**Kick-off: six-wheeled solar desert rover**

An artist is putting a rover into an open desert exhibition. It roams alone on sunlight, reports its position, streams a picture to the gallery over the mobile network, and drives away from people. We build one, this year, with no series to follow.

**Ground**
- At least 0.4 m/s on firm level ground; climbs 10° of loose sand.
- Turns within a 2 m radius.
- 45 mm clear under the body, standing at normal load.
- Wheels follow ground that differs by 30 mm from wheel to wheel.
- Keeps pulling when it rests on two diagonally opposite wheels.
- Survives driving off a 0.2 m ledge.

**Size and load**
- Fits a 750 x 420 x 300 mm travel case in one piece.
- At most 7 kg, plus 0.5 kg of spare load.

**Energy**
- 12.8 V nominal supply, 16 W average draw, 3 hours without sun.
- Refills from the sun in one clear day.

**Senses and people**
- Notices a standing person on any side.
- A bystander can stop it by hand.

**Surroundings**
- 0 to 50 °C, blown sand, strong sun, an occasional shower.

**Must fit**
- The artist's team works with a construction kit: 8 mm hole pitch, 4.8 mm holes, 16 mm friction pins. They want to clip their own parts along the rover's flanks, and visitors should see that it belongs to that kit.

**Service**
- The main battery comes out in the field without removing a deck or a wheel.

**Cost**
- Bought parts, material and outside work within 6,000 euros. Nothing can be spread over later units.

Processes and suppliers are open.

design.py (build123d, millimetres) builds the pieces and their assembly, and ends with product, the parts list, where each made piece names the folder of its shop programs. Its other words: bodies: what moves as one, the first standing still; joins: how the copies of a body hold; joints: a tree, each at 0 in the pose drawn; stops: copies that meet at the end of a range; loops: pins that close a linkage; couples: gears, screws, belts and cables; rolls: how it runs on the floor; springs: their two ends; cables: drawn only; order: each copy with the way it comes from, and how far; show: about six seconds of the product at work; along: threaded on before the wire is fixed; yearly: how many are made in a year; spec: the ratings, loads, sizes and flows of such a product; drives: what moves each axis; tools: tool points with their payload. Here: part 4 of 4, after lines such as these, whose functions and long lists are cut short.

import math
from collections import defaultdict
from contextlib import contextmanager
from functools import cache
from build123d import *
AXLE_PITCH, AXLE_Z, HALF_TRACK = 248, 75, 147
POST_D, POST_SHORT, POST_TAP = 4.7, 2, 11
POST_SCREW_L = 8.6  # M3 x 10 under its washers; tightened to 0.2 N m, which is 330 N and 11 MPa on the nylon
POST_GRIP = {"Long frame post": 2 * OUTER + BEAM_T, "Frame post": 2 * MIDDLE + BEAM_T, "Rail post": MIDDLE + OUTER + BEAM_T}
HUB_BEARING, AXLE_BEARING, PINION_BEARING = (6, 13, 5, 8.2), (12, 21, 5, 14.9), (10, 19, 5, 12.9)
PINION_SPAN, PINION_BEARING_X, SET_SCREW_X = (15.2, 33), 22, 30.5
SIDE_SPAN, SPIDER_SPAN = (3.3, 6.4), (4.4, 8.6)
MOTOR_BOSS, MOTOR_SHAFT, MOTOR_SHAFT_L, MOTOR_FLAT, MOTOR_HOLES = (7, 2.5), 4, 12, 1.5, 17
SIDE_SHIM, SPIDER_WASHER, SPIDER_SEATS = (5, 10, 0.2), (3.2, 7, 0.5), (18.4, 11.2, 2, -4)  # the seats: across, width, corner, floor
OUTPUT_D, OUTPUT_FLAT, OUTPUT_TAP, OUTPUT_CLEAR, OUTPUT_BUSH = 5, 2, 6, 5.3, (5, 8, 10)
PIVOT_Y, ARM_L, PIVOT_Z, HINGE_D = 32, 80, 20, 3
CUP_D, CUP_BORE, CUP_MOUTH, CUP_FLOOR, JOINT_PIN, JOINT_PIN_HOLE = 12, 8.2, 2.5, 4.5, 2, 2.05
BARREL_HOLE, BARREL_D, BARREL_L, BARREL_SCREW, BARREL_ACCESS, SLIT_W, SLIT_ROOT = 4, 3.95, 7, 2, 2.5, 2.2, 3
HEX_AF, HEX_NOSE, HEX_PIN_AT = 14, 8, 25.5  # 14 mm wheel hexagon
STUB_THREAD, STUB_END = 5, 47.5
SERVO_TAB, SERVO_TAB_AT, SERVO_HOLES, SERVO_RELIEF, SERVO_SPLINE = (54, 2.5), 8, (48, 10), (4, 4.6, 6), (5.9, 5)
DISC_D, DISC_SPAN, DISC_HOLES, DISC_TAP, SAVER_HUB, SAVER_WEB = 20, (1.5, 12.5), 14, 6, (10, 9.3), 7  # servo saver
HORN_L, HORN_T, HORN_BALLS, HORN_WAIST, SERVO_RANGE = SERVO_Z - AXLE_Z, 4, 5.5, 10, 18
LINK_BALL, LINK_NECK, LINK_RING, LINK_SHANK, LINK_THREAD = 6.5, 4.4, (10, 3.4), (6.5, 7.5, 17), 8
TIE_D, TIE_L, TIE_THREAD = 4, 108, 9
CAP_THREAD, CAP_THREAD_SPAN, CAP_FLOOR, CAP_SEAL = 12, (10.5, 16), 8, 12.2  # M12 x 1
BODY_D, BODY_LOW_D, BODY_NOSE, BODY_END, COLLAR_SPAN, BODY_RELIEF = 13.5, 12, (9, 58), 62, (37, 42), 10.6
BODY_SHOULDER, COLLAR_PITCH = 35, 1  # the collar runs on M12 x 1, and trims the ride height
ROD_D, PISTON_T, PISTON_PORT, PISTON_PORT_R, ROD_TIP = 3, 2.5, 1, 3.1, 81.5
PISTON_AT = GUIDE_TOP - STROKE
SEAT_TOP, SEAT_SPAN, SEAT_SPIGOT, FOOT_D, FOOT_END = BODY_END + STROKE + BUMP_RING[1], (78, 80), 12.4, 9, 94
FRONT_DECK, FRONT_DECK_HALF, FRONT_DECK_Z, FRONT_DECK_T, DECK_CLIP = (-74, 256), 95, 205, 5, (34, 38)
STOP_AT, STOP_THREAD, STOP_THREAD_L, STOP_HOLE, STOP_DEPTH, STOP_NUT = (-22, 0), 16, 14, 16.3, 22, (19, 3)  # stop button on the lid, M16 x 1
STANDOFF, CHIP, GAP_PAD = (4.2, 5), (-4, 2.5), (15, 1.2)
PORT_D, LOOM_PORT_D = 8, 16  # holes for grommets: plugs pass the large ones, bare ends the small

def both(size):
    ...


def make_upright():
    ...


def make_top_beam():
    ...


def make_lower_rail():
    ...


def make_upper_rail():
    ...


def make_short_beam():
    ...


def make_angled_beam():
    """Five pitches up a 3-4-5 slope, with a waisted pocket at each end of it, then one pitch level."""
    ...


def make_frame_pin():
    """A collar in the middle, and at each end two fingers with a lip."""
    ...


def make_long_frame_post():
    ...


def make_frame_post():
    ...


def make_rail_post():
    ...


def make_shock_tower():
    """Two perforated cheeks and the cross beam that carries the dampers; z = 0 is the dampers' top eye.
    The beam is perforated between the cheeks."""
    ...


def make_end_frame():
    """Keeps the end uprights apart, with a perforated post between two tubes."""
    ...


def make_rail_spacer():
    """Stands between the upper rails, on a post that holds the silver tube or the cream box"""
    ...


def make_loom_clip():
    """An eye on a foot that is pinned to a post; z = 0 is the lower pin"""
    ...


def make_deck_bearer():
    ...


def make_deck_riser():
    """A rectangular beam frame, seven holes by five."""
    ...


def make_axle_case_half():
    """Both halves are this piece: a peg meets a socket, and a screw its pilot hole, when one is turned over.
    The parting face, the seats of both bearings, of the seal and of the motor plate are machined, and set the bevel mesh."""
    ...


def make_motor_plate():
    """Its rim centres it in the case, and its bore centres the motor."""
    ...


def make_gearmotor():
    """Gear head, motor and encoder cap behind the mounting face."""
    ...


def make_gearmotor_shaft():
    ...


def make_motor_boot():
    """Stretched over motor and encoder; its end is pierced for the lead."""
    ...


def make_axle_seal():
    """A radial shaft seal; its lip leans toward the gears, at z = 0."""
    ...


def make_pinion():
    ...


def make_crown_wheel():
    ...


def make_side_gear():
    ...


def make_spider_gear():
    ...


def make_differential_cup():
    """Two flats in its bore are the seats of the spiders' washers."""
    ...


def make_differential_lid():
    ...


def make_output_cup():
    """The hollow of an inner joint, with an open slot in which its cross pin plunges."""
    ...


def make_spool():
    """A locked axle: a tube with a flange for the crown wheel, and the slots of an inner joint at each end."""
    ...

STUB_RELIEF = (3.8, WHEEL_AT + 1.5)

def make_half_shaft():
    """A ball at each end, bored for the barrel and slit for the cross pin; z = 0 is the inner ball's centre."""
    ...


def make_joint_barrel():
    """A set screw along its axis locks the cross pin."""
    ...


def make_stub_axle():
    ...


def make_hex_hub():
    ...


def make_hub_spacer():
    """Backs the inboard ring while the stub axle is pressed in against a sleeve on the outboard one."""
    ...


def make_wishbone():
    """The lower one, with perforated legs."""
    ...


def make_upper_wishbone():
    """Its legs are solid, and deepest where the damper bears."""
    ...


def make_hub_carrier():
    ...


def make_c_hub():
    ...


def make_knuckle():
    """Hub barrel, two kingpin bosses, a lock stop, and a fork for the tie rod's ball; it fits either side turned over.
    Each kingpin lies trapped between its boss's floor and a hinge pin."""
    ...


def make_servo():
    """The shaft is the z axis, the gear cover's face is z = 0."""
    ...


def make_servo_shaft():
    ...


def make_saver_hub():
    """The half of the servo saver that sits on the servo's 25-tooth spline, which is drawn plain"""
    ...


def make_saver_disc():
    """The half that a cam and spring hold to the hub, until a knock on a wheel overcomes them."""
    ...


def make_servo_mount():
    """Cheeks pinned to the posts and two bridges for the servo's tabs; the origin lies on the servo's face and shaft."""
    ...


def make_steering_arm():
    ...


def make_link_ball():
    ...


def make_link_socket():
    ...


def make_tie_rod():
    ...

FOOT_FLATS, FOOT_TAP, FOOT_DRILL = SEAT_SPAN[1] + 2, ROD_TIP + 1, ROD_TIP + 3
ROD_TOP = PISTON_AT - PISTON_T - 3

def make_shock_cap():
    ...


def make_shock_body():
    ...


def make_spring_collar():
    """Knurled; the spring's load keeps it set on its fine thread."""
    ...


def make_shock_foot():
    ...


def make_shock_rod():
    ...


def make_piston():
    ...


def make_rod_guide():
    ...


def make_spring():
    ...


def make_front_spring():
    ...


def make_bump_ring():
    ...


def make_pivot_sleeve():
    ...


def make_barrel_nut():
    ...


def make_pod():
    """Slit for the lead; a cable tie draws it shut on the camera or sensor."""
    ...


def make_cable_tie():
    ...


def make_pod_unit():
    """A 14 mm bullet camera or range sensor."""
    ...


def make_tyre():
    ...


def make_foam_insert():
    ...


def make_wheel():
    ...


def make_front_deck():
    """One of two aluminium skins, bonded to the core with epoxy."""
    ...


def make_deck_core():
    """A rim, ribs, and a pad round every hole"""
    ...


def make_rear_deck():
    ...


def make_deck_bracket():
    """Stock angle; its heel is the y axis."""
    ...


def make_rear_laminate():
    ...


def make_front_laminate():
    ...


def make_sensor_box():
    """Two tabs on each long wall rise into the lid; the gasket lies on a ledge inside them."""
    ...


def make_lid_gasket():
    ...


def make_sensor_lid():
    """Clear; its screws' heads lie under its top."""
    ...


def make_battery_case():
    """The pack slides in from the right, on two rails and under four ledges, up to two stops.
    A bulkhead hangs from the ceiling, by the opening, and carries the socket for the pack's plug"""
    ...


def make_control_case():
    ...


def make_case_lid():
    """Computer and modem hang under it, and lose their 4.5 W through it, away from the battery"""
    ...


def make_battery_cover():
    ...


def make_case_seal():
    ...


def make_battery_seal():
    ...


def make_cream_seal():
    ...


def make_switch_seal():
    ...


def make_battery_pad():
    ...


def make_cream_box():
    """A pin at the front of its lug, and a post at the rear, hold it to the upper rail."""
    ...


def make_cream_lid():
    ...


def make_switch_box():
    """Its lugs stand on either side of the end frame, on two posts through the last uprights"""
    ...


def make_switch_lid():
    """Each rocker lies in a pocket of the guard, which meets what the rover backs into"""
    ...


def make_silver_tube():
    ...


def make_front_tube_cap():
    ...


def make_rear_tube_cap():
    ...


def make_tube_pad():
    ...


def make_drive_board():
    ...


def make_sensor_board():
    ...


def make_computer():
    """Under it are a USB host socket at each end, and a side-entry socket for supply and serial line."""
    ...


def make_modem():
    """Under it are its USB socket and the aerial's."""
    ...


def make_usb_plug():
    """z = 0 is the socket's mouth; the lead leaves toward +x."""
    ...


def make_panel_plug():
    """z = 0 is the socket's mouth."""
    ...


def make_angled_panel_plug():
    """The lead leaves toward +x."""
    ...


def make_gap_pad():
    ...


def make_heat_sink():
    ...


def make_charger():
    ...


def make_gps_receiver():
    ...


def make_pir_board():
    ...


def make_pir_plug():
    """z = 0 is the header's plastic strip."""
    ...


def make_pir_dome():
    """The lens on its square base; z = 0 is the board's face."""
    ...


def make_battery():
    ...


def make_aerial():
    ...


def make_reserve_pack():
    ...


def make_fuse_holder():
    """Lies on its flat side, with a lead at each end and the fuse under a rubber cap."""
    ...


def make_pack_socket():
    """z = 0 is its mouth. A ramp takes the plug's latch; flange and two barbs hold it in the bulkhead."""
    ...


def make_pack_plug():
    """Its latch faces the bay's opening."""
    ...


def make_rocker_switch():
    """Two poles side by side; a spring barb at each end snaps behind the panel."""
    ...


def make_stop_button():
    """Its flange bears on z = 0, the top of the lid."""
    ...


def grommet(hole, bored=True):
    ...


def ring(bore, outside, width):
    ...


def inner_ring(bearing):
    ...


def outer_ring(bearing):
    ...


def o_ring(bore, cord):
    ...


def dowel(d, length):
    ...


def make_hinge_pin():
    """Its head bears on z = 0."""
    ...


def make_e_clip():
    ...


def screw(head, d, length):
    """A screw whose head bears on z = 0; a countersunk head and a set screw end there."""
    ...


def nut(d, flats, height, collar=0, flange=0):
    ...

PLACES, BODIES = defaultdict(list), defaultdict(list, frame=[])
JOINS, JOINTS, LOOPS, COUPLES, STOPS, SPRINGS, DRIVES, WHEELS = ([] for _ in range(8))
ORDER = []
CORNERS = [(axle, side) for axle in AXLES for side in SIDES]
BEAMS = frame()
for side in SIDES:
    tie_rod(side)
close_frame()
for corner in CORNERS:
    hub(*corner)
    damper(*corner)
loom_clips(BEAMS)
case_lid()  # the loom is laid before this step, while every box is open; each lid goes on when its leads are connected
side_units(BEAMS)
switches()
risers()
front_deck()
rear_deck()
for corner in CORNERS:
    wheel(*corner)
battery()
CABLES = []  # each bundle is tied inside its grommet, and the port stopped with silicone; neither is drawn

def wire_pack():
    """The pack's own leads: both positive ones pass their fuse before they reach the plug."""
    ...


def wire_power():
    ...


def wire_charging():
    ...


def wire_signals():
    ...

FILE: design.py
wire_pack()
wire_power()
wire_charging()
wire_signals()


def scene(seconds, roll, steering=0, **lifts):
    arms = {f"{axle} {side} suspension": lifts.get(axle, (0, 0))[side == "right"] for axle, side in CORNERS}
    return {"move": {"roll": roll, "steering": steering, **arms}, "seconds": seconds}


SHOW = [scene(1, 200), scene(0.6, 320, front=(12, 4)), scene(0.6, 440, middle=(12, 4)), scene(0.6, 560, rear=(12, 4)),
        scene(0.8, 680, SERVO_RANGE), scene(1.2, 800, -SERVO_RANGE), scene(1.4, 500)]

GEARMOTOR = "brushed DC gear motor 25 x 67, 12 V 2 A, 9000 rpm, 75:1 spur gearbox, with magnetic encoder and suppression capacitors"
SERVO = "sealed metal-geared standard servo 5 V 2 A, 2.2 N m, with potentiometer and 25-tooth spline"
SAVER = "sprung servo saver for a 25-tooth spline, yielding at 1.5 N m"
TYRE = "model monster-truck tyre 150 x 70 for a 94 mm rim, with foam insert"
FRAME_PIN = "moulded friction pin of the 8 mm construction system, 4.8 x 16"
ROCKER = "sealed double-pole rocker switch, 16 A 24 V, for a 22 x 19 cut-out"
STOP = "sealed latching stop button M16 x 1, red 28 mm head, twist to release, normally closed contact, with lead and nut"
BALL_LINK = "M4 ball link with flanged ball, bore 3"
PIR = "HC-SR501 passive infrared motion sensor, 5 V"
COARSE = {2: 0.4, 2.5: 0.45, 3: 0.5, 4: 0.7, 5: 0.8}


def thread(d, start, end, male=False, x=0, pitch=None):
    return {"male": male, "d": d, "pitch": pitch or COARSE[d], "from": [x, 0, start], "to": [x, 0, end]}


def made(folder, material, finish, **more):
    return {"folder": folder, "material": material, "finish": finish, **more}


def printed(folder, finish):
    return made(folder, "PA12", finish)


def bought(name, material, finish, grams, **more):
    return {"bought": name, "material": material, "finish": finish, "grams": grams, **more}


def flange_screw(length, d=4):
    return bought(f"ISO7380-2 M{d}x{length} flanged button head screw", "stainless steel", "stainless steel", round((0.8 + 0.08 * length) * d * d / 16, 1), threads=[thread(d, -length, 0, True)])


def fuse_holder(amps):
    return bought(f"sealed in-line fuse holder with cap and mini blade fuse, {amps} A 32 V", "PA6", "black plastic", 6)


def sealed_bearing(number, sizes, grams):
    return bought(f"BEARING {number}-2RS, sealed and greased ball bearing {sizes[0]} x {sizes[1]} x {sizes[2]}", "steel", "steel", grams)


def post(folder, name):
    length = POST_GRIP[name] - POST_SHORT
    return made(folder, "aluminium 7075-T6", "aluminium", threads=[thread(3, 0, POST_TAP), thread(3, length, length - POST_TAP)])


if __name__ == "__main__":
    assembly = Compound(children=[
        *[place * make_upright() for place in PLACES["Grey upright"]],  # Grey upright
        *[place * make_upright() for place in PLACES["Black upright"]],  # Black upright
        *[place * make_top_beam() for place in PLACES["Top beam"]],  # Top beam
        *[place * make_lower_rail() for place in PLACES["Lower rail"]],  # Lower rail
        *[place * make_upper_rail() for place in PLACES["Upper rail"]],  # Upper rail
        *[place * make_short_beam() for place in PLACES["Short beam"]],  # Short beam
        *[place * make_angled_beam() for place in PLACES["Angled beam"]],  # Angled beam
        *[place * make_frame_pin() for place in PLACES["Frame pin"]],  # Frame pin
        *[place * make_frame_pin() for place in PLACES["Grey frame pin"]],  # Grey frame pin
        *[place * make_long_frame_post() for place in PLACES["Long frame post"]],  # Long frame post
        *[place * make_frame_post() for place in PLACES["Frame post"]],  # Frame post
        *[place * make_rail_post() for place in PLACES["Rail post"]],  # Rail post
        *[place * make_shock_tower() for place in PLACES["Shock tower"]],  # Shock tower
        *[place * make_end_frame() for place in PLACES["End frame"]],  # End frame
        *[place * make_rail_spacer() for place in PLACES["Rail spacer"]],  # Rail spacer
        *[place * make_loom_clip() for place in PLACES["Loom clip"]],  # Loom clip
        *[place * make_deck_bearer() for place in PLACES["Deck bearer"]],  # Deck bearer
        *[place * make_deck_riser() for place in PLACES["Deck riser"]],  # Deck riser
        *[place * make_axle_case_half() for place in PLACES["Axle case half"]],  # Axle case half
        *[place * make_motor_plate() for place in PLACES["Motor plate"]],  # Motor plate
        *[place * make_gearmotor() for place in PLACES["Gearmotor"]],  # Gearmotor
        *[place * make_gearmotor_shaft() for place in PLACES["Gearmotor shaft"]],  # Gearmotor shaft
        *[place * make_motor_boot() for place in PLACES["Motor boot"]],  # Motor boot
        *[place * make_pinion() for place in PLACES["Pinion"]],  # Pinion
        *[place * make_crown_wheel() for place in PLACES["Crown wheel"]],  # Crown wheel
        *[place * make_side_gear() for place in PLACES["Side gear"]],  # Side gear
        *[place * make_spider_gear() for place in PLACES["Spider gear"]],  # Spider gear
        *[place * make_differential_cup() for place in PLACES["Differential cup"]],  # Differential cup
        *[place * make_differential_lid() for place in PLACES["Differential lid"]],  # Differential lid
        *[place * make_output_cup() for place in PLACES["Output cup"]],  # Output cup
        *[place * make_spool() for place in PLACES["Spool"]],  # Spool
        *[place * make_half_shaft() for place in PLACES["Half shaft"]],  # Half shaft
        *[place * make_joint_barrel() for place in PLACES["Joint barrel"]],  # Joint barrel
        *[place * make_stub_axle() for place in PLACES["Stub axle"]],  # Stub axle
        *[place * make_hex_hub() for place in PLACES["Hex hub"]],  # Hex hub
        *[place * make_hub_spacer() for place in PLACES["Hub spacer"]],  # Hub spacer
        *[place * make_wishbone() for place in PLACES["Wishbone"]],  # Wishbone
        *[place * make_upper_wishbone() for place in PLACES["Upper wishbone"]],  # Upper wishbone
        *[place * make_hub_carrier() for place in PLACES["Hub carrier"]],  # Hub carrier
        *[place * make_c_hub() for place in PLACES["C hub"]],  # C hub
        *[place * make_knuckle() for place in PLACES["Knuckle"]],  # Knuckle
        *[place * make_servo() for place in PLACES["Servo"]],  # Servo
        *[place * make_servo_shaft() for place in PLACES["Servo shaft"]],  # Servo shaft
        *[place * make_saver_hub() for place in PLACES["Saver hub"]],  # Saver hub
        *[place * make_saver_disc() for place in PLACES["Saver disc"]],  # Saver disc
        *[place * make_servo_mount() for place in PLACES["Servo mount"]],  # Servo mount
        *[place * make_steering_arm() for place in PLACES["Steering arm"]],  # Steering arm
        *[place * make_link_socket() for place in PLACES["Link socket"]],  # Link socket
        *[place * make_link_ball() for place in PLACES["Link ball"]],  # Link ball
        *[place * make_tie_rod() for place in PLACES["Tie rod"]],  # Tie rod
        *[place * make_shock_cap() for place in PLACES["Damper cap"]],  # Damper cap
        *[place * make_shock_body() for place in PLACES["Damper body"]],  # Damper body
        *[place * make_shock_foot() for place in PLACES["Damper foot"]],  # Damper foot
        *[place * make_shock_rod() for place in PLACES["Damper rod"]],  # Damper rod
        *[place * make_piston() for place in PLACES["Piston"]],  # Piston
        *[place * make_rod_guide() for place in PLACES["Rod guide"]],  # Rod guide
        *[place * make_spring_collar() for place in PLACES["Spring collar"]],  # Spring collar
        *[place * make_spring() for place in PLACES["Spring"]],  # Spring
        *[place * make_front_spring() for place in PLACES["Front spring"]],  # Front spring
        *[place * make_pivot_sleeve() for place in PLACES["Pivot sleeve"]],  # Pivot sleeve
        *[place * make_barrel_nut() for place in PLACES["Barrel nut"]],  # Barrel nut
        *[place * make_pod() for place in PLACES["Pod"]],  # Pod
        *[place * make_cable_tie() for place in PLACES["Cable tie"]],  # Cable tie
        *[place * make_pod_unit() for place in PLACES["Camera"]],  # Camera
        *[place * make_pod_unit() for place in PLACES["Range sensor"]],  # Range sensor
        *[place * make_wheel() for place in PLACES["Wheel"]],  # Wheel
        *[place * make_tyre() for place in PLACES["Tyre"]],  # Tyre
        *[place * make_foam_insert() for place in PLACES["Foam insert"]],  # Foam insert
        *[place * make_front_deck() for place in PLACES["Front deck"]],  # Front deck
        *[place * make_deck_core() for place in PLACES["Deck core"]],  # Deck core
        *[place * make_rear_deck() for place in PLACES["Rear deck"]],  # Rear deck
        *[place * make_deck_bracket() for place in PLACES["Deck bracket"]],  # Deck bracket
        *[place * make_rear_laminate() for place in PLACES["Rear laminate"]],  # Rear laminate
        *[place * make_front_laminate() for place in PLACES["Front laminate"]],  # Front laminate
        *[place * make_sensor_box() for place in PLACES["Sensor box"]],  # Sensor box
        *[place * make_lid_gasket() for place in PLACES["Lid gasket"]],  # Lid gasket
        *[place * make_sensor_lid() for place in PLACES["Sensor lid"]],  # Sensor lid
        *[place * make_battery_case() for place in PLACES["Battery case"]],  # Battery case
        *[place * make_control_case() for place in PLACES["Control case"]],  # Control case
        *[place * make_case_lid() for place in PLACES["Case lid"]],  # Case lid
        *[place * make_battery_cover() for place in PLACES["Battery cover"]],  # Battery cover
        *[place * make_case_seal() for place in PLACES["Case seal"]],  # Case seal
        *[place * make_battery_seal() for place in PLACES["Battery seal"]],  # Battery seal
        *[place * make_cream_seal() for place in PLACES["Cream seal"]],  # Cream seal
        *[place * make_switch_seal() for place in PLACES["Switch seal"]],  # Switch seal
        *[place * make_battery_pad() for place in PLACES["Battery pad"]],  # Battery pad
        *[place * make_cream_box() for place in PLACES["Cream box"]],  # Cream box
        *[place * make_cream_lid() for place in PLACES["Cream lid"]],  # Cream lid
        *[place * make_switch_box() for place in PLACES["Switch box"]],  # Switch box
        *[place * make_switch_lid() for place in PLACES["Switch lid"]],  # Switch lid
        *[place * make_silver_tube() for place in PLACES["Silver tube"]],  # Silver tube
        *[place * make_front_tube_cap() for place in PLACES["Front tube cap"]],  # Front tube cap

        *[place * make_rear_tube_cap() for place in PLACES["Rear tube cap"]],  # Rear tube cap
        *[place * make_tube_pad() for place in PLACES["Tube pad"]],  # Tube pad
        *[place * make_drive_board() for place in PLACES["Drive board"]],  # Drive board
        *[place * make_sensor_board() for place in PLACES["Sensor board"]],  # Sensor board
        *[place * make_battery() for place in PLACES["Battery"]],  # Battery
        *[place * make_reserve_pack() for place in PLACES["Reserve pack"]],  # Reserve pack
        *[place * make_computer() for place in PLACES["Computer"]],  # Computer
        *[place * make_modem() for place in PLACES["Modem"]],  # Modem
        *[place * make_gap_pad() for place in PLACES["Gap pad"]],  # Gap pad
        *[place * make_heat_sink() for place in PLACES["Heat sink"]],  # Heat sink
        *[place * make_charger() for place in PLACES["Charge controller"]],  # Charge controller
        *[place * make_gps_receiver() for place in PLACES["GPS receiver"]],  # GPS receiver
        *[place * make_aerial() for place in PLACES["Aerial"]],  # Aerial
        *[place * make_pir_board() for place in PLACES["Motion sensor board"]],  # Motion sensor board
        *[place * make_pir_dome() for place in PLACES["Motion sensor dome"]],  # Motion sensor dome
        *[place * make_pir_plug() for place in PLACES["Sensor plug"]],  # Sensor plug
        *[place * make_usb_plug() for place in PLACES["USB plug"]],  # USB plug
        *[place * make_panel_plug() for place in PLACES["Panel plug"]],  # Panel plug
        *[place * make_angled_panel_plug() for place in PLACES["Angled panel plug"]],  # Angled panel plug
        *[place * make_fuse_holder() for place in PLACES["Main fuse holder"]],  # Main fuse holder
        *[place * make_fuse_holder() for place in PLACES["Charge fuse holder"]],  # Charge fuse holder
        *[place * make_pack_socket() for place in PLACES["Pack socket"]],  # Pack socket
        *[place * make_pack_plug() for place in PLACES["Pack plug"]],  # Pack plug
        *[place * make_rocker_switch() for place in PLACES["Rocker switch"]],  # Rocker switch
        *[place * make_rocker_switch() for place in PLACES["Main switch"]],  # Main switch
        *[place * make_stop_button() for place in PLACES["Stop button"]],  # Stop button
        *[place * nut(STOP_THREAD, *STOP_NUT) for place in PLACES["Stop button nut"]],  # Stop button nut
        *[place * grommet(PORT_D) for place in PLACES["Grommet"]],  # Grommet
        *[place * grommet(PORT_D, False) for place in PLACES["Vent plug"]],  # Vent plug
        *[place * grommet(LOOM_PORT_D) for place in PLACES["Loom grommet"]],  # Loom grommet
        *[place * inner_ring(HUB_BEARING) for place in PLACES["Hub bearing inner ring"]],  # Hub bearing inner ring
        *[place * outer_ring(HUB_BEARING) for place in PLACES["Hub bearing outer ring"]],  # Hub bearing outer ring
        *[place * inner_ring(AXLE_BEARING) for place in PLACES["Axle bearing inner ring"]],  # Axle bearing inner ring
        *[place * outer_ring(AXLE_BEARING) for place in PLACES["Axle bearing outer ring"]],  # Axle bearing outer ring
        *[place * inner_ring(PINION_BEARING) for place in PLACES["Pinion bearing inner ring"]],  # Pinion bearing inner ring
        *[place * outer_ring(PINION_BEARING) for place in PLACES["Pinion bearing outer ring"]],  # Pinion bearing outer ring
        *[place * make_axle_seal() for place in PLACES["Axle seal"]],  # Axle seal
        *[place * ring(*OUTPUT_BUSH) for place in PLACES["Output bush"]],  # Output bush
        *[place * ring(*SIDE_SHIM) for place in PLACES["Side gear shim"]],  # Side gear shim
        *[place * ring(*SPIDER_WASHER) for place in PLACES["Spider washer"]],  # Spider washer
        *[place * o_ring(3, 1.5) for place in PLACES["Rod seal"]],  # Rod seal
        *[place * o_ring(10, 1) for place in PLACES["Cap seal"]],  # Cap seal
        *[place * make_bump_ring() for place in PLACES["Bump ring"]],  # Bump ring
        *[place * make_hinge_pin() for place in PLACES["Hinge pin"]],  # Hinge pin
        *[place * make_e_clip() for place in PLACES["E-clip"]],  # E-clip
        *[place * dowel(HINGE_D, 10) for place in PLACES["Kingpin"]],  # Kingpin
        *[place * dowel(HINGE_D, 26) for place in PLACES["Spider pin"]],  # Spider pin
        *[place * dowel(JOINT_PIN, CUP_D) for place in PLACES["Joint pin"]],  # Joint pin
        *[place * dowel(JOINT_PIN, HEX_AF) for place in PLACES["Hex pin"]],  # Hex pin
        *[place * screw("washers", 3, POST_SCREW_L) for place in PLACES["Post screw, thread lock"]],  # Post screw, thread lock
        *[place * screw("flange", 4, 25) for place in PLACES["Riser bolt"]],  # Riser bolt
        *[place * screw("flange", 4, 16) for place in PLACES["Bracket bolt"]],  # Bracket bolt
        *[place * nut(4, 7, 3.6, 1.8, 9) for place in PLACES["Flange nut"]],  # Flange nut
        *[place * nut(5, 8, 4.4, 1.8, 11.8) for place in PLACES["Wheel nut"]],  # Wheel nut
        *[place * screw("tapping", 2.2, 9.5) for place in PLACES["Lid screw"]],  # Lid screw
        *[place * nut(4, 7, 3.2, 1.8) for place in PLACES["Riser nut"]],  # Riser nut
        *[place * nut(3, 5.5, 2.4, 1.6) for place in PLACES["Lock nut"]],  # Lock nut
        *[place * nut(2, 4, 1.6) for place in PLACES["Piston nut, thread lock"]],  # Piston nut, thread lock
        *[place * nut(2, 4, 1.6) for place in PLACES["Sensor nut, thread lock"]],  # Sensor nut, thread lock
        *[place * dowel(3, 10) for place in PLACES["Deck stud"]],  # Deck stud
        *[place * ring(2.5, *STANDOFF) for place in PLACES["Standoff"]],  # Standoff
        *[place * screw("button", 2.5, 5) for place in PLACES["Module screw, thread lock"]],  # Module screw, thread lock
        *[place * screw("countersunk", 2.5, 12) for place in PLACES["Differential screw, thread lock"]],  # Differential screw, thread lock
        *[place * screw("wafer", 2.5, 5) for place in PLACES["Output screw, thread lock"]],  # Output screw, thread lock
        *[place * screw("button", 3, 8) for place in PLACES["Motor screw, thread lock"]],  # Motor screw, thread lock
        *[place * screw("set", 3, 3) for place in PLACES["Set screw, thread lock"]],  # Set screw, thread lock
        *[place * screw("set", BARREL_SCREW, 2.5) for place in PLACES["Joint screw, thread lock"]],  # Joint screw, thread lock
        *[place * screw("button", 3, 8) for place in PLACES["Steering arm screw, thread lock"]],  # Steering arm screw, thread lock
        *[place * screw("button", 3, 12) for place in PLACES["Ball screw, thread lock"]],  # Ball screw, thread lock
        *[place * screw("flange", 3, 20) for place in PLACES["Pivot screw"]],  # Pivot screw
        *[place * screw("flange", 3, 30) for place in PLACES["Tower screw, thread lock"]],  # Tower screw, thread lock
        *[place * screw("button", 3, 12) for place in PLACES["Box screw"]],  # Box screw
        *[place * screw("pan", 2, 10) for place in PLACES["Sensor screw"]],  # Sensor screw
        *[place * screw("tapping", 2.9, 9.5) for place in PLACES["Tapping screw"]],  # Tapping screw
        *[place * screw("tapping", 2.9, 25) for place in PLACES["Deck screw"]],  # Deck screw
        *[place * screw("tapping", 2.2, 6.5) for place in PLACES["Board screw"]],  # Board screw
    ])

product = {
    "name": "Six-wheeled solar desert rover",
    "yearly": 1,
    "pieces": {
        "Grey upright": printed("upright", "#a9abb0 plastic"),
        "Black upright": printed("upright", "black plastic"),
        "Top beam": printed("top_beam", "#a9abb0 plastic"),
        "Lower rail": printed("lower_rail", "black plastic"),
        "Upper rail": printed("upper_rail", "black plastic"),
        "Short beam": printed("short_beam", "black plastic"),
        "Angled beam": printed("angled_beam", "#a9abb0 plastic"),
        "Frame pin": bought(FRAME_PIN, "acetal (POM)", "black plastic", 0.2),
        "Grey frame pin": bought(FRAME_PIN, "acetal (POM)", "#a9abb0 plastic", 0.2),
        "Long frame post": post("long_frame_post", "Long frame post"),
        "Frame post": post("frame_post", "Frame post"),
        "Rail post": post("rail_post", "Rail post"),
        "Shock tower": printed("shock_tower", "black plastic"),
        "End frame": printed("end_frame", "black plastic"),
        "Rail spacer": printed("rail_spacer", "black plastic"),
        "Loom clip": printed("loom_clip", "black plastic"),
        "Deck bearer": printed("deck_bearer", "black plastic"),
        "Deck riser": printed("deck_riser", "black plastic"),
        "Axle case half": printed("axle_case_half", "black plastic"),
        "Motor plate": made("motor_plate", "aluminium 6061-T6", "aluminium"),
        "Gearmotor": bought(GEARMOTOR, "steel", "steel", 98, threads=[thread(3, 0, -6, x=x) for x in both(MOTOR_HOLES / 2)]),
        "Gearmotor shaft": bought(GEARMOTOR, "steel", "steel", 1.9),
        "Motor boot": bought("silicone end cap 23.8 x 59, wall 1.3", "silicone", "black rubber", 7.8),
        "Pinion": bought("hardened steel bevel gear, module 1, 20 teeth, bore 4, set screw M3", "steel", "blackened steel", 17, threads=[{**thread(3, 0, 0), "from": [PINION_BEARING[0] / 2, 0, SET_SCREW_X], "to": [MOTOR_SHAFT / 2, 0, SET_SCREW_X]}]),
        "Crown wheel": bought("hardened steel bevel ring gear, module 1, 40 teeth, bore 12", "steel", "blackened steel", 28),
        "Side gear": bought("hardened steel bevel gear, module 0.8, 16 teeth, flatted bore 5", "steel", "blackened steel", 2),
        "Spider gear": bought("hardened steel bevel gear, module 0.8, 10 teeth, bore 3", "steel", "blackened steel", 0.7),
        "Differential cup": made("differential_cup", "aluminium 7075-T6", "aluminium"),
        "Differential lid": made("differential_lid", "aluminium 7075-T6", "aluminium"),
        "Output cup": made("output_cup", "alloy steel 42CrMo4", "zinc steel", threads=[thread(2.5, SIDE_SPAN[0], SIDE_SPAN[0] + OUTPUT_TAP)]),
        "Spool": made("spool", "alloy steel 42CrMo4", "zinc steel"),
        "Half shaft": made("half_shaft", "alloy steel 42CrMo4", "zinc steel"),
        "Joint barrel": made("joint_barrel", "phosphor bronze", "bronze", threads=[thread(BARREL_SCREW, *both(BARREL_L / 2))]),
        "Stub axle": made("stub_axle", "alloy steel 42CrMo4", "zinc steel", threads=[thread(STUB_THREAD, STUB_END, STUB_RELIEF[1], True)]),
        "Hex hub": made("hex_hub", "aluminium 6061-T6", "aluminium"),
        "Hub spacer": made("hub_spacer", "aluminium 6061-T6", "aluminium"),
        "Wishbone": printed("wishbone", "black plastic"),
        "Upper wishbone": printed("upper_wishbone", "black plastic"),
        "Hub carrier": printed("hub_carrier", "black plastic"),
        "C hub": printed("c_hub", "black plastic"),
        "Knuckle": printed("knuckle", "black plastic"),
        "Servo": bought(SERVO, "aluminium", "#1d5f86 plastic", 60),
        "Servo shaft": bought(SERVO, "steel", "steel", 2, threads=[thread(3, SERVO_SPLINE[1], SERVO_SPLINE[1] - 8)]),
        "Saver hub": bought(SAVER, "steel", "steel", 3),
        "Saver disc": bought(SAVER, "aluminium", "black anodised", 8, threads=[thread(3, DISC_SPAN[1], DISC_SPAN[1] - DISC_TAP, x=x) for x in both(DISC_HOLES / 2)]),
        "Servo mount": printed("servo_mount", "#a9abb0 plastic"),
        "Steering arm": made("steering_arm", "aluminium 6061-T6", "aluminium"),
        "Link socket": bought(BALL_LINK, "PA6", "black plastic", 0.6, threads=[{**thread(TIE_D, 0, 0), "from": [LINK_SHANK[2], 0, 0], "to": [LINK_SHANK[2] - LINK_THREAD, 0, 0]}]),
        "Link ball": bought(BALL_LINK, "stainless steel", "stainless steel", 1),
        "Tie rod": made("tie_rod", "alloy steel 42CrMo4", "zinc steel", threads=[thread(TIE_D, 0, TIE_THREAD, True), thread(TIE_D, TIE_L, TIE_L - TIE_THREAD, True)]),
        "Damper cap": made("shock_cap", "aluminium 6061-T6", "black anodised", threads=[thread(CAP_THREAD, CAP_THREAD_SPAN[1], CAP_THREAD_SPAN[0] - 0.5, pitch=1)]),
        "Damper body": made("shock_body", "aluminium 6061-T6", "#1f3fb0 anodised",
                            threads=[thread(CAP_THREAD, *CAP_THREAD_SPAN, True, pitch=1), thread(BODY_LOW_D, BODY_NOSE[1], COLLAR_SPAN[0], True, pitch=COLLAR_PITCH)]),
        "Damper foot": made("shock_foot", "aluminium 6061-T6", "black anodised", threads=[thread(ROD_D, SEAT_TOP, FOOT_TAP)]),
        "Damper rod": made("shock_rod", "stainless steel 303", "stainless steel", threads=[thread(2, ROD_TOP, PISTON_AT - 1, True), thread(ROD_D, ROD_TIP, SEAT_TOP, True)]),
        "Piston": made("piston", "acetal (POM)", "white plastic"),
        "Rod guide": made("rod_guide", "phosphor bronze", "bronze"),
        "Spring collar": made("spring_collar", "aluminium 6061-T6", "#1f3fb0 anodised", threads=[thread(BODY_LOW_D, *COLLAR_SPAN, pitch=COLLAR_PITCH)]),
        "Spring": made("spring", "stainless steel 304", "#1f3fb0 paint"),
        "Front spring": made("front_spring", "stainless steel 304", "#1f3fb0 paint"),
        "Pivot sleeve": made("pivot_sleeve", "brass C360", "brass"),
        "Barrel nut": made("barrel_nut", "aluminium 6061-T6", "black anodised"),
        "Pod": printed("pod", "black plastic"),
        "Cable tie": bought("cable tie 2.5 x 100, UV-stable", "PA6", "black plastic", 0.2, flexible=True),
        "Camera": bought("sealed 14 mm bullet camera, USB, 5 V 0.6 W", "aluminium", "black plastic", 9),
        "Range sensor": bought("sealed 14 mm time-of-flight range sensor, I2C, 5 V 0.2 W", "aluminium", "black plastic", 7),
        "Wheel": printed("wheel", "#101014 plastic"),
        "Tyre": bought(TYRE, "rubber NR", "black rubber", 150),
        "Foam insert": bought(TYRE, "foam", "dark grey foam", 32),
        "Front deck": made("front_deck", "aluminium 5052-H32", "aluminium"),
        "Deck core": made("deck_core", "aluminium 5052-H32", "aluminium"),
        "Rear deck": made("rear_deck", "aluminium 6061-T6", "aluminium"),
        "Deck bracket": made("deck_bracket", "aluminium 6063-T6", "#3a3a40 anodised"),
        "Rear laminate": bought("solar laminate 383 x 248, 36 cells, 18 V 17 W, with M8 socket and foam-tape back", "PET", "#141c38 plastic", 240),
        "Front laminate": bought("solar laminate 84 x 172, 36 cells, 18 V 2 W, with blocking diode, M8 socket and foam-tape back", "PET", "#141c38 plastic", 40),
        "Sensor box": printed("sensor_box", "white plastic"),
        "Lid gasket": made("lid_gasket", "foam", "white foam"),
        "Sensor lid": made("sensor_lid", "acrylic", "clear"),
        "Battery case": printed("battery_case", "#efe9d2 plastic"),
        "Control case": printed("control_case", "#efe9d2 plastic"),
        "Case lid": made("case_lid", "aluminium 5052-H32", "aluminium"),
        "Battery cover": made("battery_cover", "aluminium 5052-H32", "aluminium"),
        "Case seal": made("case_seal", "foam", "white foam"),
        "Battery seal": made("battery_seal", "foam", "white foam"),
        "Cream seal": made("cream_seal", "foam", "white foam"),
        "Switch seal": made("switch_seal", "foam", "white foam"),
        "Battery pad": made("battery_pad", "foam", "dark grey foam"),
        "Cream box": printed("cream_box", "#efe9d2 plastic"),
        "Cream lid": printed("cream_lid", "#efe9d2 plastic"),
        "Switch box": printed("switch_box", "#efe9d2 plastic"),
        "Switch lid": printed("switch_lid", "#efe9d2 plastic"),
        "Silver tube": made("silver_tube", "aluminium 6061-T6", "aluminium"),
        "Front tube cap": printed("front_tube_cap", "black plastic"),
        "Rear tube cap": printed("rear_tube_cap", "black plastic"),
        "Tube pad": made("tube_pad", "foam", "dark grey foam"),
        "Drive board": made("drive_board", "FR4", "green plastic"),
        "Sensor board": made("sensor_board", "FR4", "green plastic"),
        "Battery": bought("LiFePO4 battery pack 12.8 V 4 Ah, 4 x 26700, with protection board, thermistor and leads", "PVC", "#2a62c8 plastic", 420),
        "Reserve pack": bought("LiFePO4 stick pack 9.6 V 1.1 Ah, 3 x 22430, with 12 V charger, protection board, 2 A fuse and thermistor", "PVC", "#2a62c8 plastic", 135),
        "Computer": bought("single-board computer 65 x 30 with video encoder and two USB host ports, 5 V 2.5 W", "FR4", "green plastic", 11),
        "Modem": bought("LTE modem board 65 x 30, USB, 5 V 2 W", "FR4", "#1c4fa0 plastic", 15),
        "Gap pad": bought("thermal gap pad 15 x 15 x 1.2, 3 W/mK", "silicone", "grey rubber", 0.7),
        "Heat sink": bought("extruded heat sink 100 x 68 x 10, with thermal tape", "aluminium", "aluminium", 50),
        "Charge controller": bought("MPPT solar charge controller for 4S LiFePO4, 25 V in, 14.4 V 2 A out, with terminals for panel switch and thermistor", "FR4", "#b02020 plastic", 22),
        "GPS receiver": bought("GPS receiver module with patch antenna and tilt sensor, I2C, 5 V 0.2 W", "FR4", "#1c4fa0 plastic", 16),
        "Aerial": bought("self-adhesive LTE antenna 36 x 12 with coaxial lead", "FR4", "black plastic", 1),
        "Motion sensor board": bought(PIR, "FR4", "#1c4fa0 plastic", 5),
        "Motion sensor dome": bought(PIR, "HDPE", "#e8e6de plastic", 1),
        "Sensor plug": bought("3-way socket housing, 2.54 pitch, with crimp contacts", "PA6", "black plastic", 0.3),
        "USB plug": bought("right-angle micro-USB plug, moulded on its lead", "PVC", "black plastic", 1.2),
        "Panel plug": bought("sealed keyed 2-pole M8 snap-in plug, 4 A", "PA6", "black plastic", 2),
        "Angled panel plug": bought("sealed keyed 2-pole M8 snap-in plug, right-angle, 4 A", "PA6", "black plastic", 2),
        "Main fuse holder": fuse_holder(10),
        "Charge fuse holder": fuse_holder(3),
        "Pack socket": bought("keyed 6-pole panel socket, 4.2 pitch, 13 A, with crimp contacts", "PA6", "white plastic", 3),
        "Pack plug": bought("keyed 6-pole latching plug, 4.2 pitch, 13 A, with crimp contacts", "PA6", "white plastic", 2.5),
        "Rocker switch": bought("black " + ROCKER, "PA6", "black plastic", 11),
        "Main switch": bought("red " + ROCKER, "PA6", "#b02020 plastic", 11),
        "Stop button": bought(STOP, "PA6", "#b02020 plastic", 18, threads=[thread(STOP_THREAD, -STOP_THREAD_L, 0, True, pitch=1)]),
        "Stop button nut": bought(STOP, "PA6", "black plastic", 0.4, threads=[thread(STOP_THREAD, 0, STOP_NUT[1], pitch=1)]),
        "Grommet": bought("rubber grommet 6 x 8 x 2", "rubber", "black rubber", 0.3),
        "Vent plug": bought("push-in membrane vent for an 8 mm hole", "rubber", "white rubber", 0.3),
        "Loom grommet": bought("split rubber grommet 14 x 16 x 2", "rubber", "black rubber", 0.6),
        "Hub bearing inner ring": sealed_bearing(686, HUB_BEARING, 0.8),
        "Hub bearing outer ring": sealed_bearing(686, HUB_BEARING, 1.9),
        "Axle bearing inner ring": sealed_bearing(6801, AXLE_BEARING, 2),
        "Axle bearing outer ring": sealed_bearing(6801, AXLE_BEARING, 4.1),
        "Pinion bearing inner ring": sealed_bearing(6800, PINION_BEARING, 1.7),
        "Pinion bearing outer ring": sealed_bearing(6800, PINION_BEARING, 3.7),
        "Axle seal": bought("radial shaft seal 12 x 18 x 3, FKM", "rubber FKM", "black rubber", 1),
        "Output bush": bought("ISO2795 sintered bronze bush 5 x 8 x 10, oiled", "sintered bronze", "bronze", 2),
        "Side gear shim": bought("DIN988 hardened shim 5 x 10 x 0.2", "steel", "steel", 0.1),
        "Spider washer": bought("hardened thrust washer 3.2 x 7 x 0.5", "steel", "steel", 0.12),
        "Rod seal": {"bought": "ORING 3x1.5"},
        "Cap seal": {"bought": "ORING 10x1"},
        "Bump ring": made("bump_ring", "rubber NBR", "black rubber"),
        "Hinge pin": bought("hardened hinge pin 3 x 50.5, headed, grooved for an E-clip", "steel", "chrome", 2.9),
        "E-clip": {"bought": "DIN6799 2.3"},
        "Kingpin": {"bought": "ISO2338 3x10"},
        "Spider pin": {"bought": "ISO2338 3x26"},
        "Joint pin": bought("ISO8734 2x12 hardened dowel pin", "steel", "steel", 0.3),
        "Hex pin": bought("ISO8734 2x14 hardened dowel pin", "steel", "steel", 0.35),
        "Post screw, thread lock": bought("DIN6900 M3x10 button head screw with captive spring washer and 9 mm plain washer", "stainless steel", "stainless steel", 1.2,
                                          threads=[thread(3, -POST_SCREW_L, 0, True)]),
        "Riser bolt": flange_screw(25),
        "Bracket bolt": flange_screw(16),
        "Flange nut": bought("DIN6926 M4 flanged nylon-insert nut", "stainless steel", "stainless steel", 1.3, threads=[thread(4, 0, 3.6)]),
        "Wheel nut": bought("DIN6926 M5 flanged nylon-insert nut", "stainless steel", "stainless steel", 2.2, threads=[thread(5, 0, 4.4)]),
        "Lid screw": {"bought": "TAPPING 2.2x9.5"},
        "Riser nut": {"bought": "ISO10511 M4"},
        "Lock nut": {"bought": "ISO10511 M3"},
        "Piston nut, thread lock": {"bought": "ISO4032 M2"},
        "Sensor nut, thread lock": {"bought": "ISO4032 M2"},
        "Deck stud": {"bought": "STUD M3x10"},
        "Standoff": {"bought": "STANDOFF M2.5x5"},
        "Module screw, thread lock": {"bought": "ISO7380 M2.5x5"},
        "Differential screw, thread lock": {"bought": "ISO10642 M2.5x12"},
        "Output screw, thread lock": bought("M2.5x5 wafer head screw, head 6.5 x 0.8", "steel", "zinc steel", 0.35, threads=[thread(2.5, -5, 0, True)]),
        "Motor screw, thread lock": {"bought": "ISO7380 M3x8"},
        "Set screw, thread lock": {"bought": "ISO4026 M3x3"},
        "Joint screw, thread lock": {"bought": "ISO4026 M2x2.5"},
        "Steering arm screw, thread lock": {"bought": "ISO7380 M3x8"},
        "Ball screw, thread lock": {"bought": "ISO7380 M3x12"},
        "Pivot screw": flange_screw(20, 3),
        "Tower screw, thread lock": flange_screw(30, 3),
        "Box screw": {"bought": "ISO7380 M3x12"},
        "Sensor screw": {"bought": "ISO7045 M2x10"},
        "Tapping screw": {"bought": "TAPPING 2.9x9.5"},
        "Deck screw": {"bought": "TAPPING 2.9x25"},
        "Board screw": {"bought": "TAPPING 2.2x6.5"},
    },
    "bodies": dict(BODIES),
    "joins": JOINS,
    "joints": JOINTS,
    "loops": LOOPS,
    "couples": COUPLES,
    "stops": STOPS,
    "springs": SPRINGS,
    "drives": DRIVES,
    "rolls": {"along": [-1, 0, 0], "wheels": WHEELS},
    "tools": [{"on": "Front deck-2", "at": [AXLE_PITCH / 2, 0, FRONT_DECK_Z + FRONT_DECK_T], "payload_kg": 0.5}],
    # Rails: 18 V 1.1 A from the two laminates to the charge controller, by way of the panel switch; 14.4 V from there, through the 3 A fuse,
    # to the battery; 12.8 V from the battery, through the 10 A fuse and one pole of the main switch, to the drive board; from its converters
    # 5 V 2 A for logic and 5 V 2 A for the servo; 9.6 V 1 A from the reserve pack, through the other pole, keeps controller and GPS alive,
    # while the controller switches computer, modem and camera off; it starts them on a ramp of 6 ms. The drive board charges the reserve through a resettable fuse.
    # Both fuses lie on the pack, ahead of its six-pole plug. Each laminate has a plug under its deck.
    # The stop button's contact, closed in running, passes 5 V from the sensor board down the stop line to a 5 A relay on the drive board,
    # which feeds the three bridges. The main switch cuts the drives and both packs.
    # Each axle's motor and encoder: a pair to its own DRV8871 bridge (1.4 A limit; it brakes by shorting), and a 4-core lead to the controller.
    # Servo: three wires to the servo rail and a timer output. Range sensor: 4-core lead to the I2C bus. Four motion sensors and GPS: leads to
    # the sensor board, and its supply pair and a 3-core lead, I2C and stop line, to the drive board. Camera and modem: USB to the computer's two ports. Computer: 4-core
    # lead, switched 5 V and serial. Aerial: coaxial lead to the modem. The battery's thermistor: a lead to the charge controller.
    "cables": CABLES,
    "order": ORDER,
    "show": SHOW,
    "spec": {"grams": 5500, "size": [675, 364, 275], "volts": 12.8, "watts": 16, "run_hours": 3, "use": "vehicle, outdoor", "celsius": [0, 50]},
}
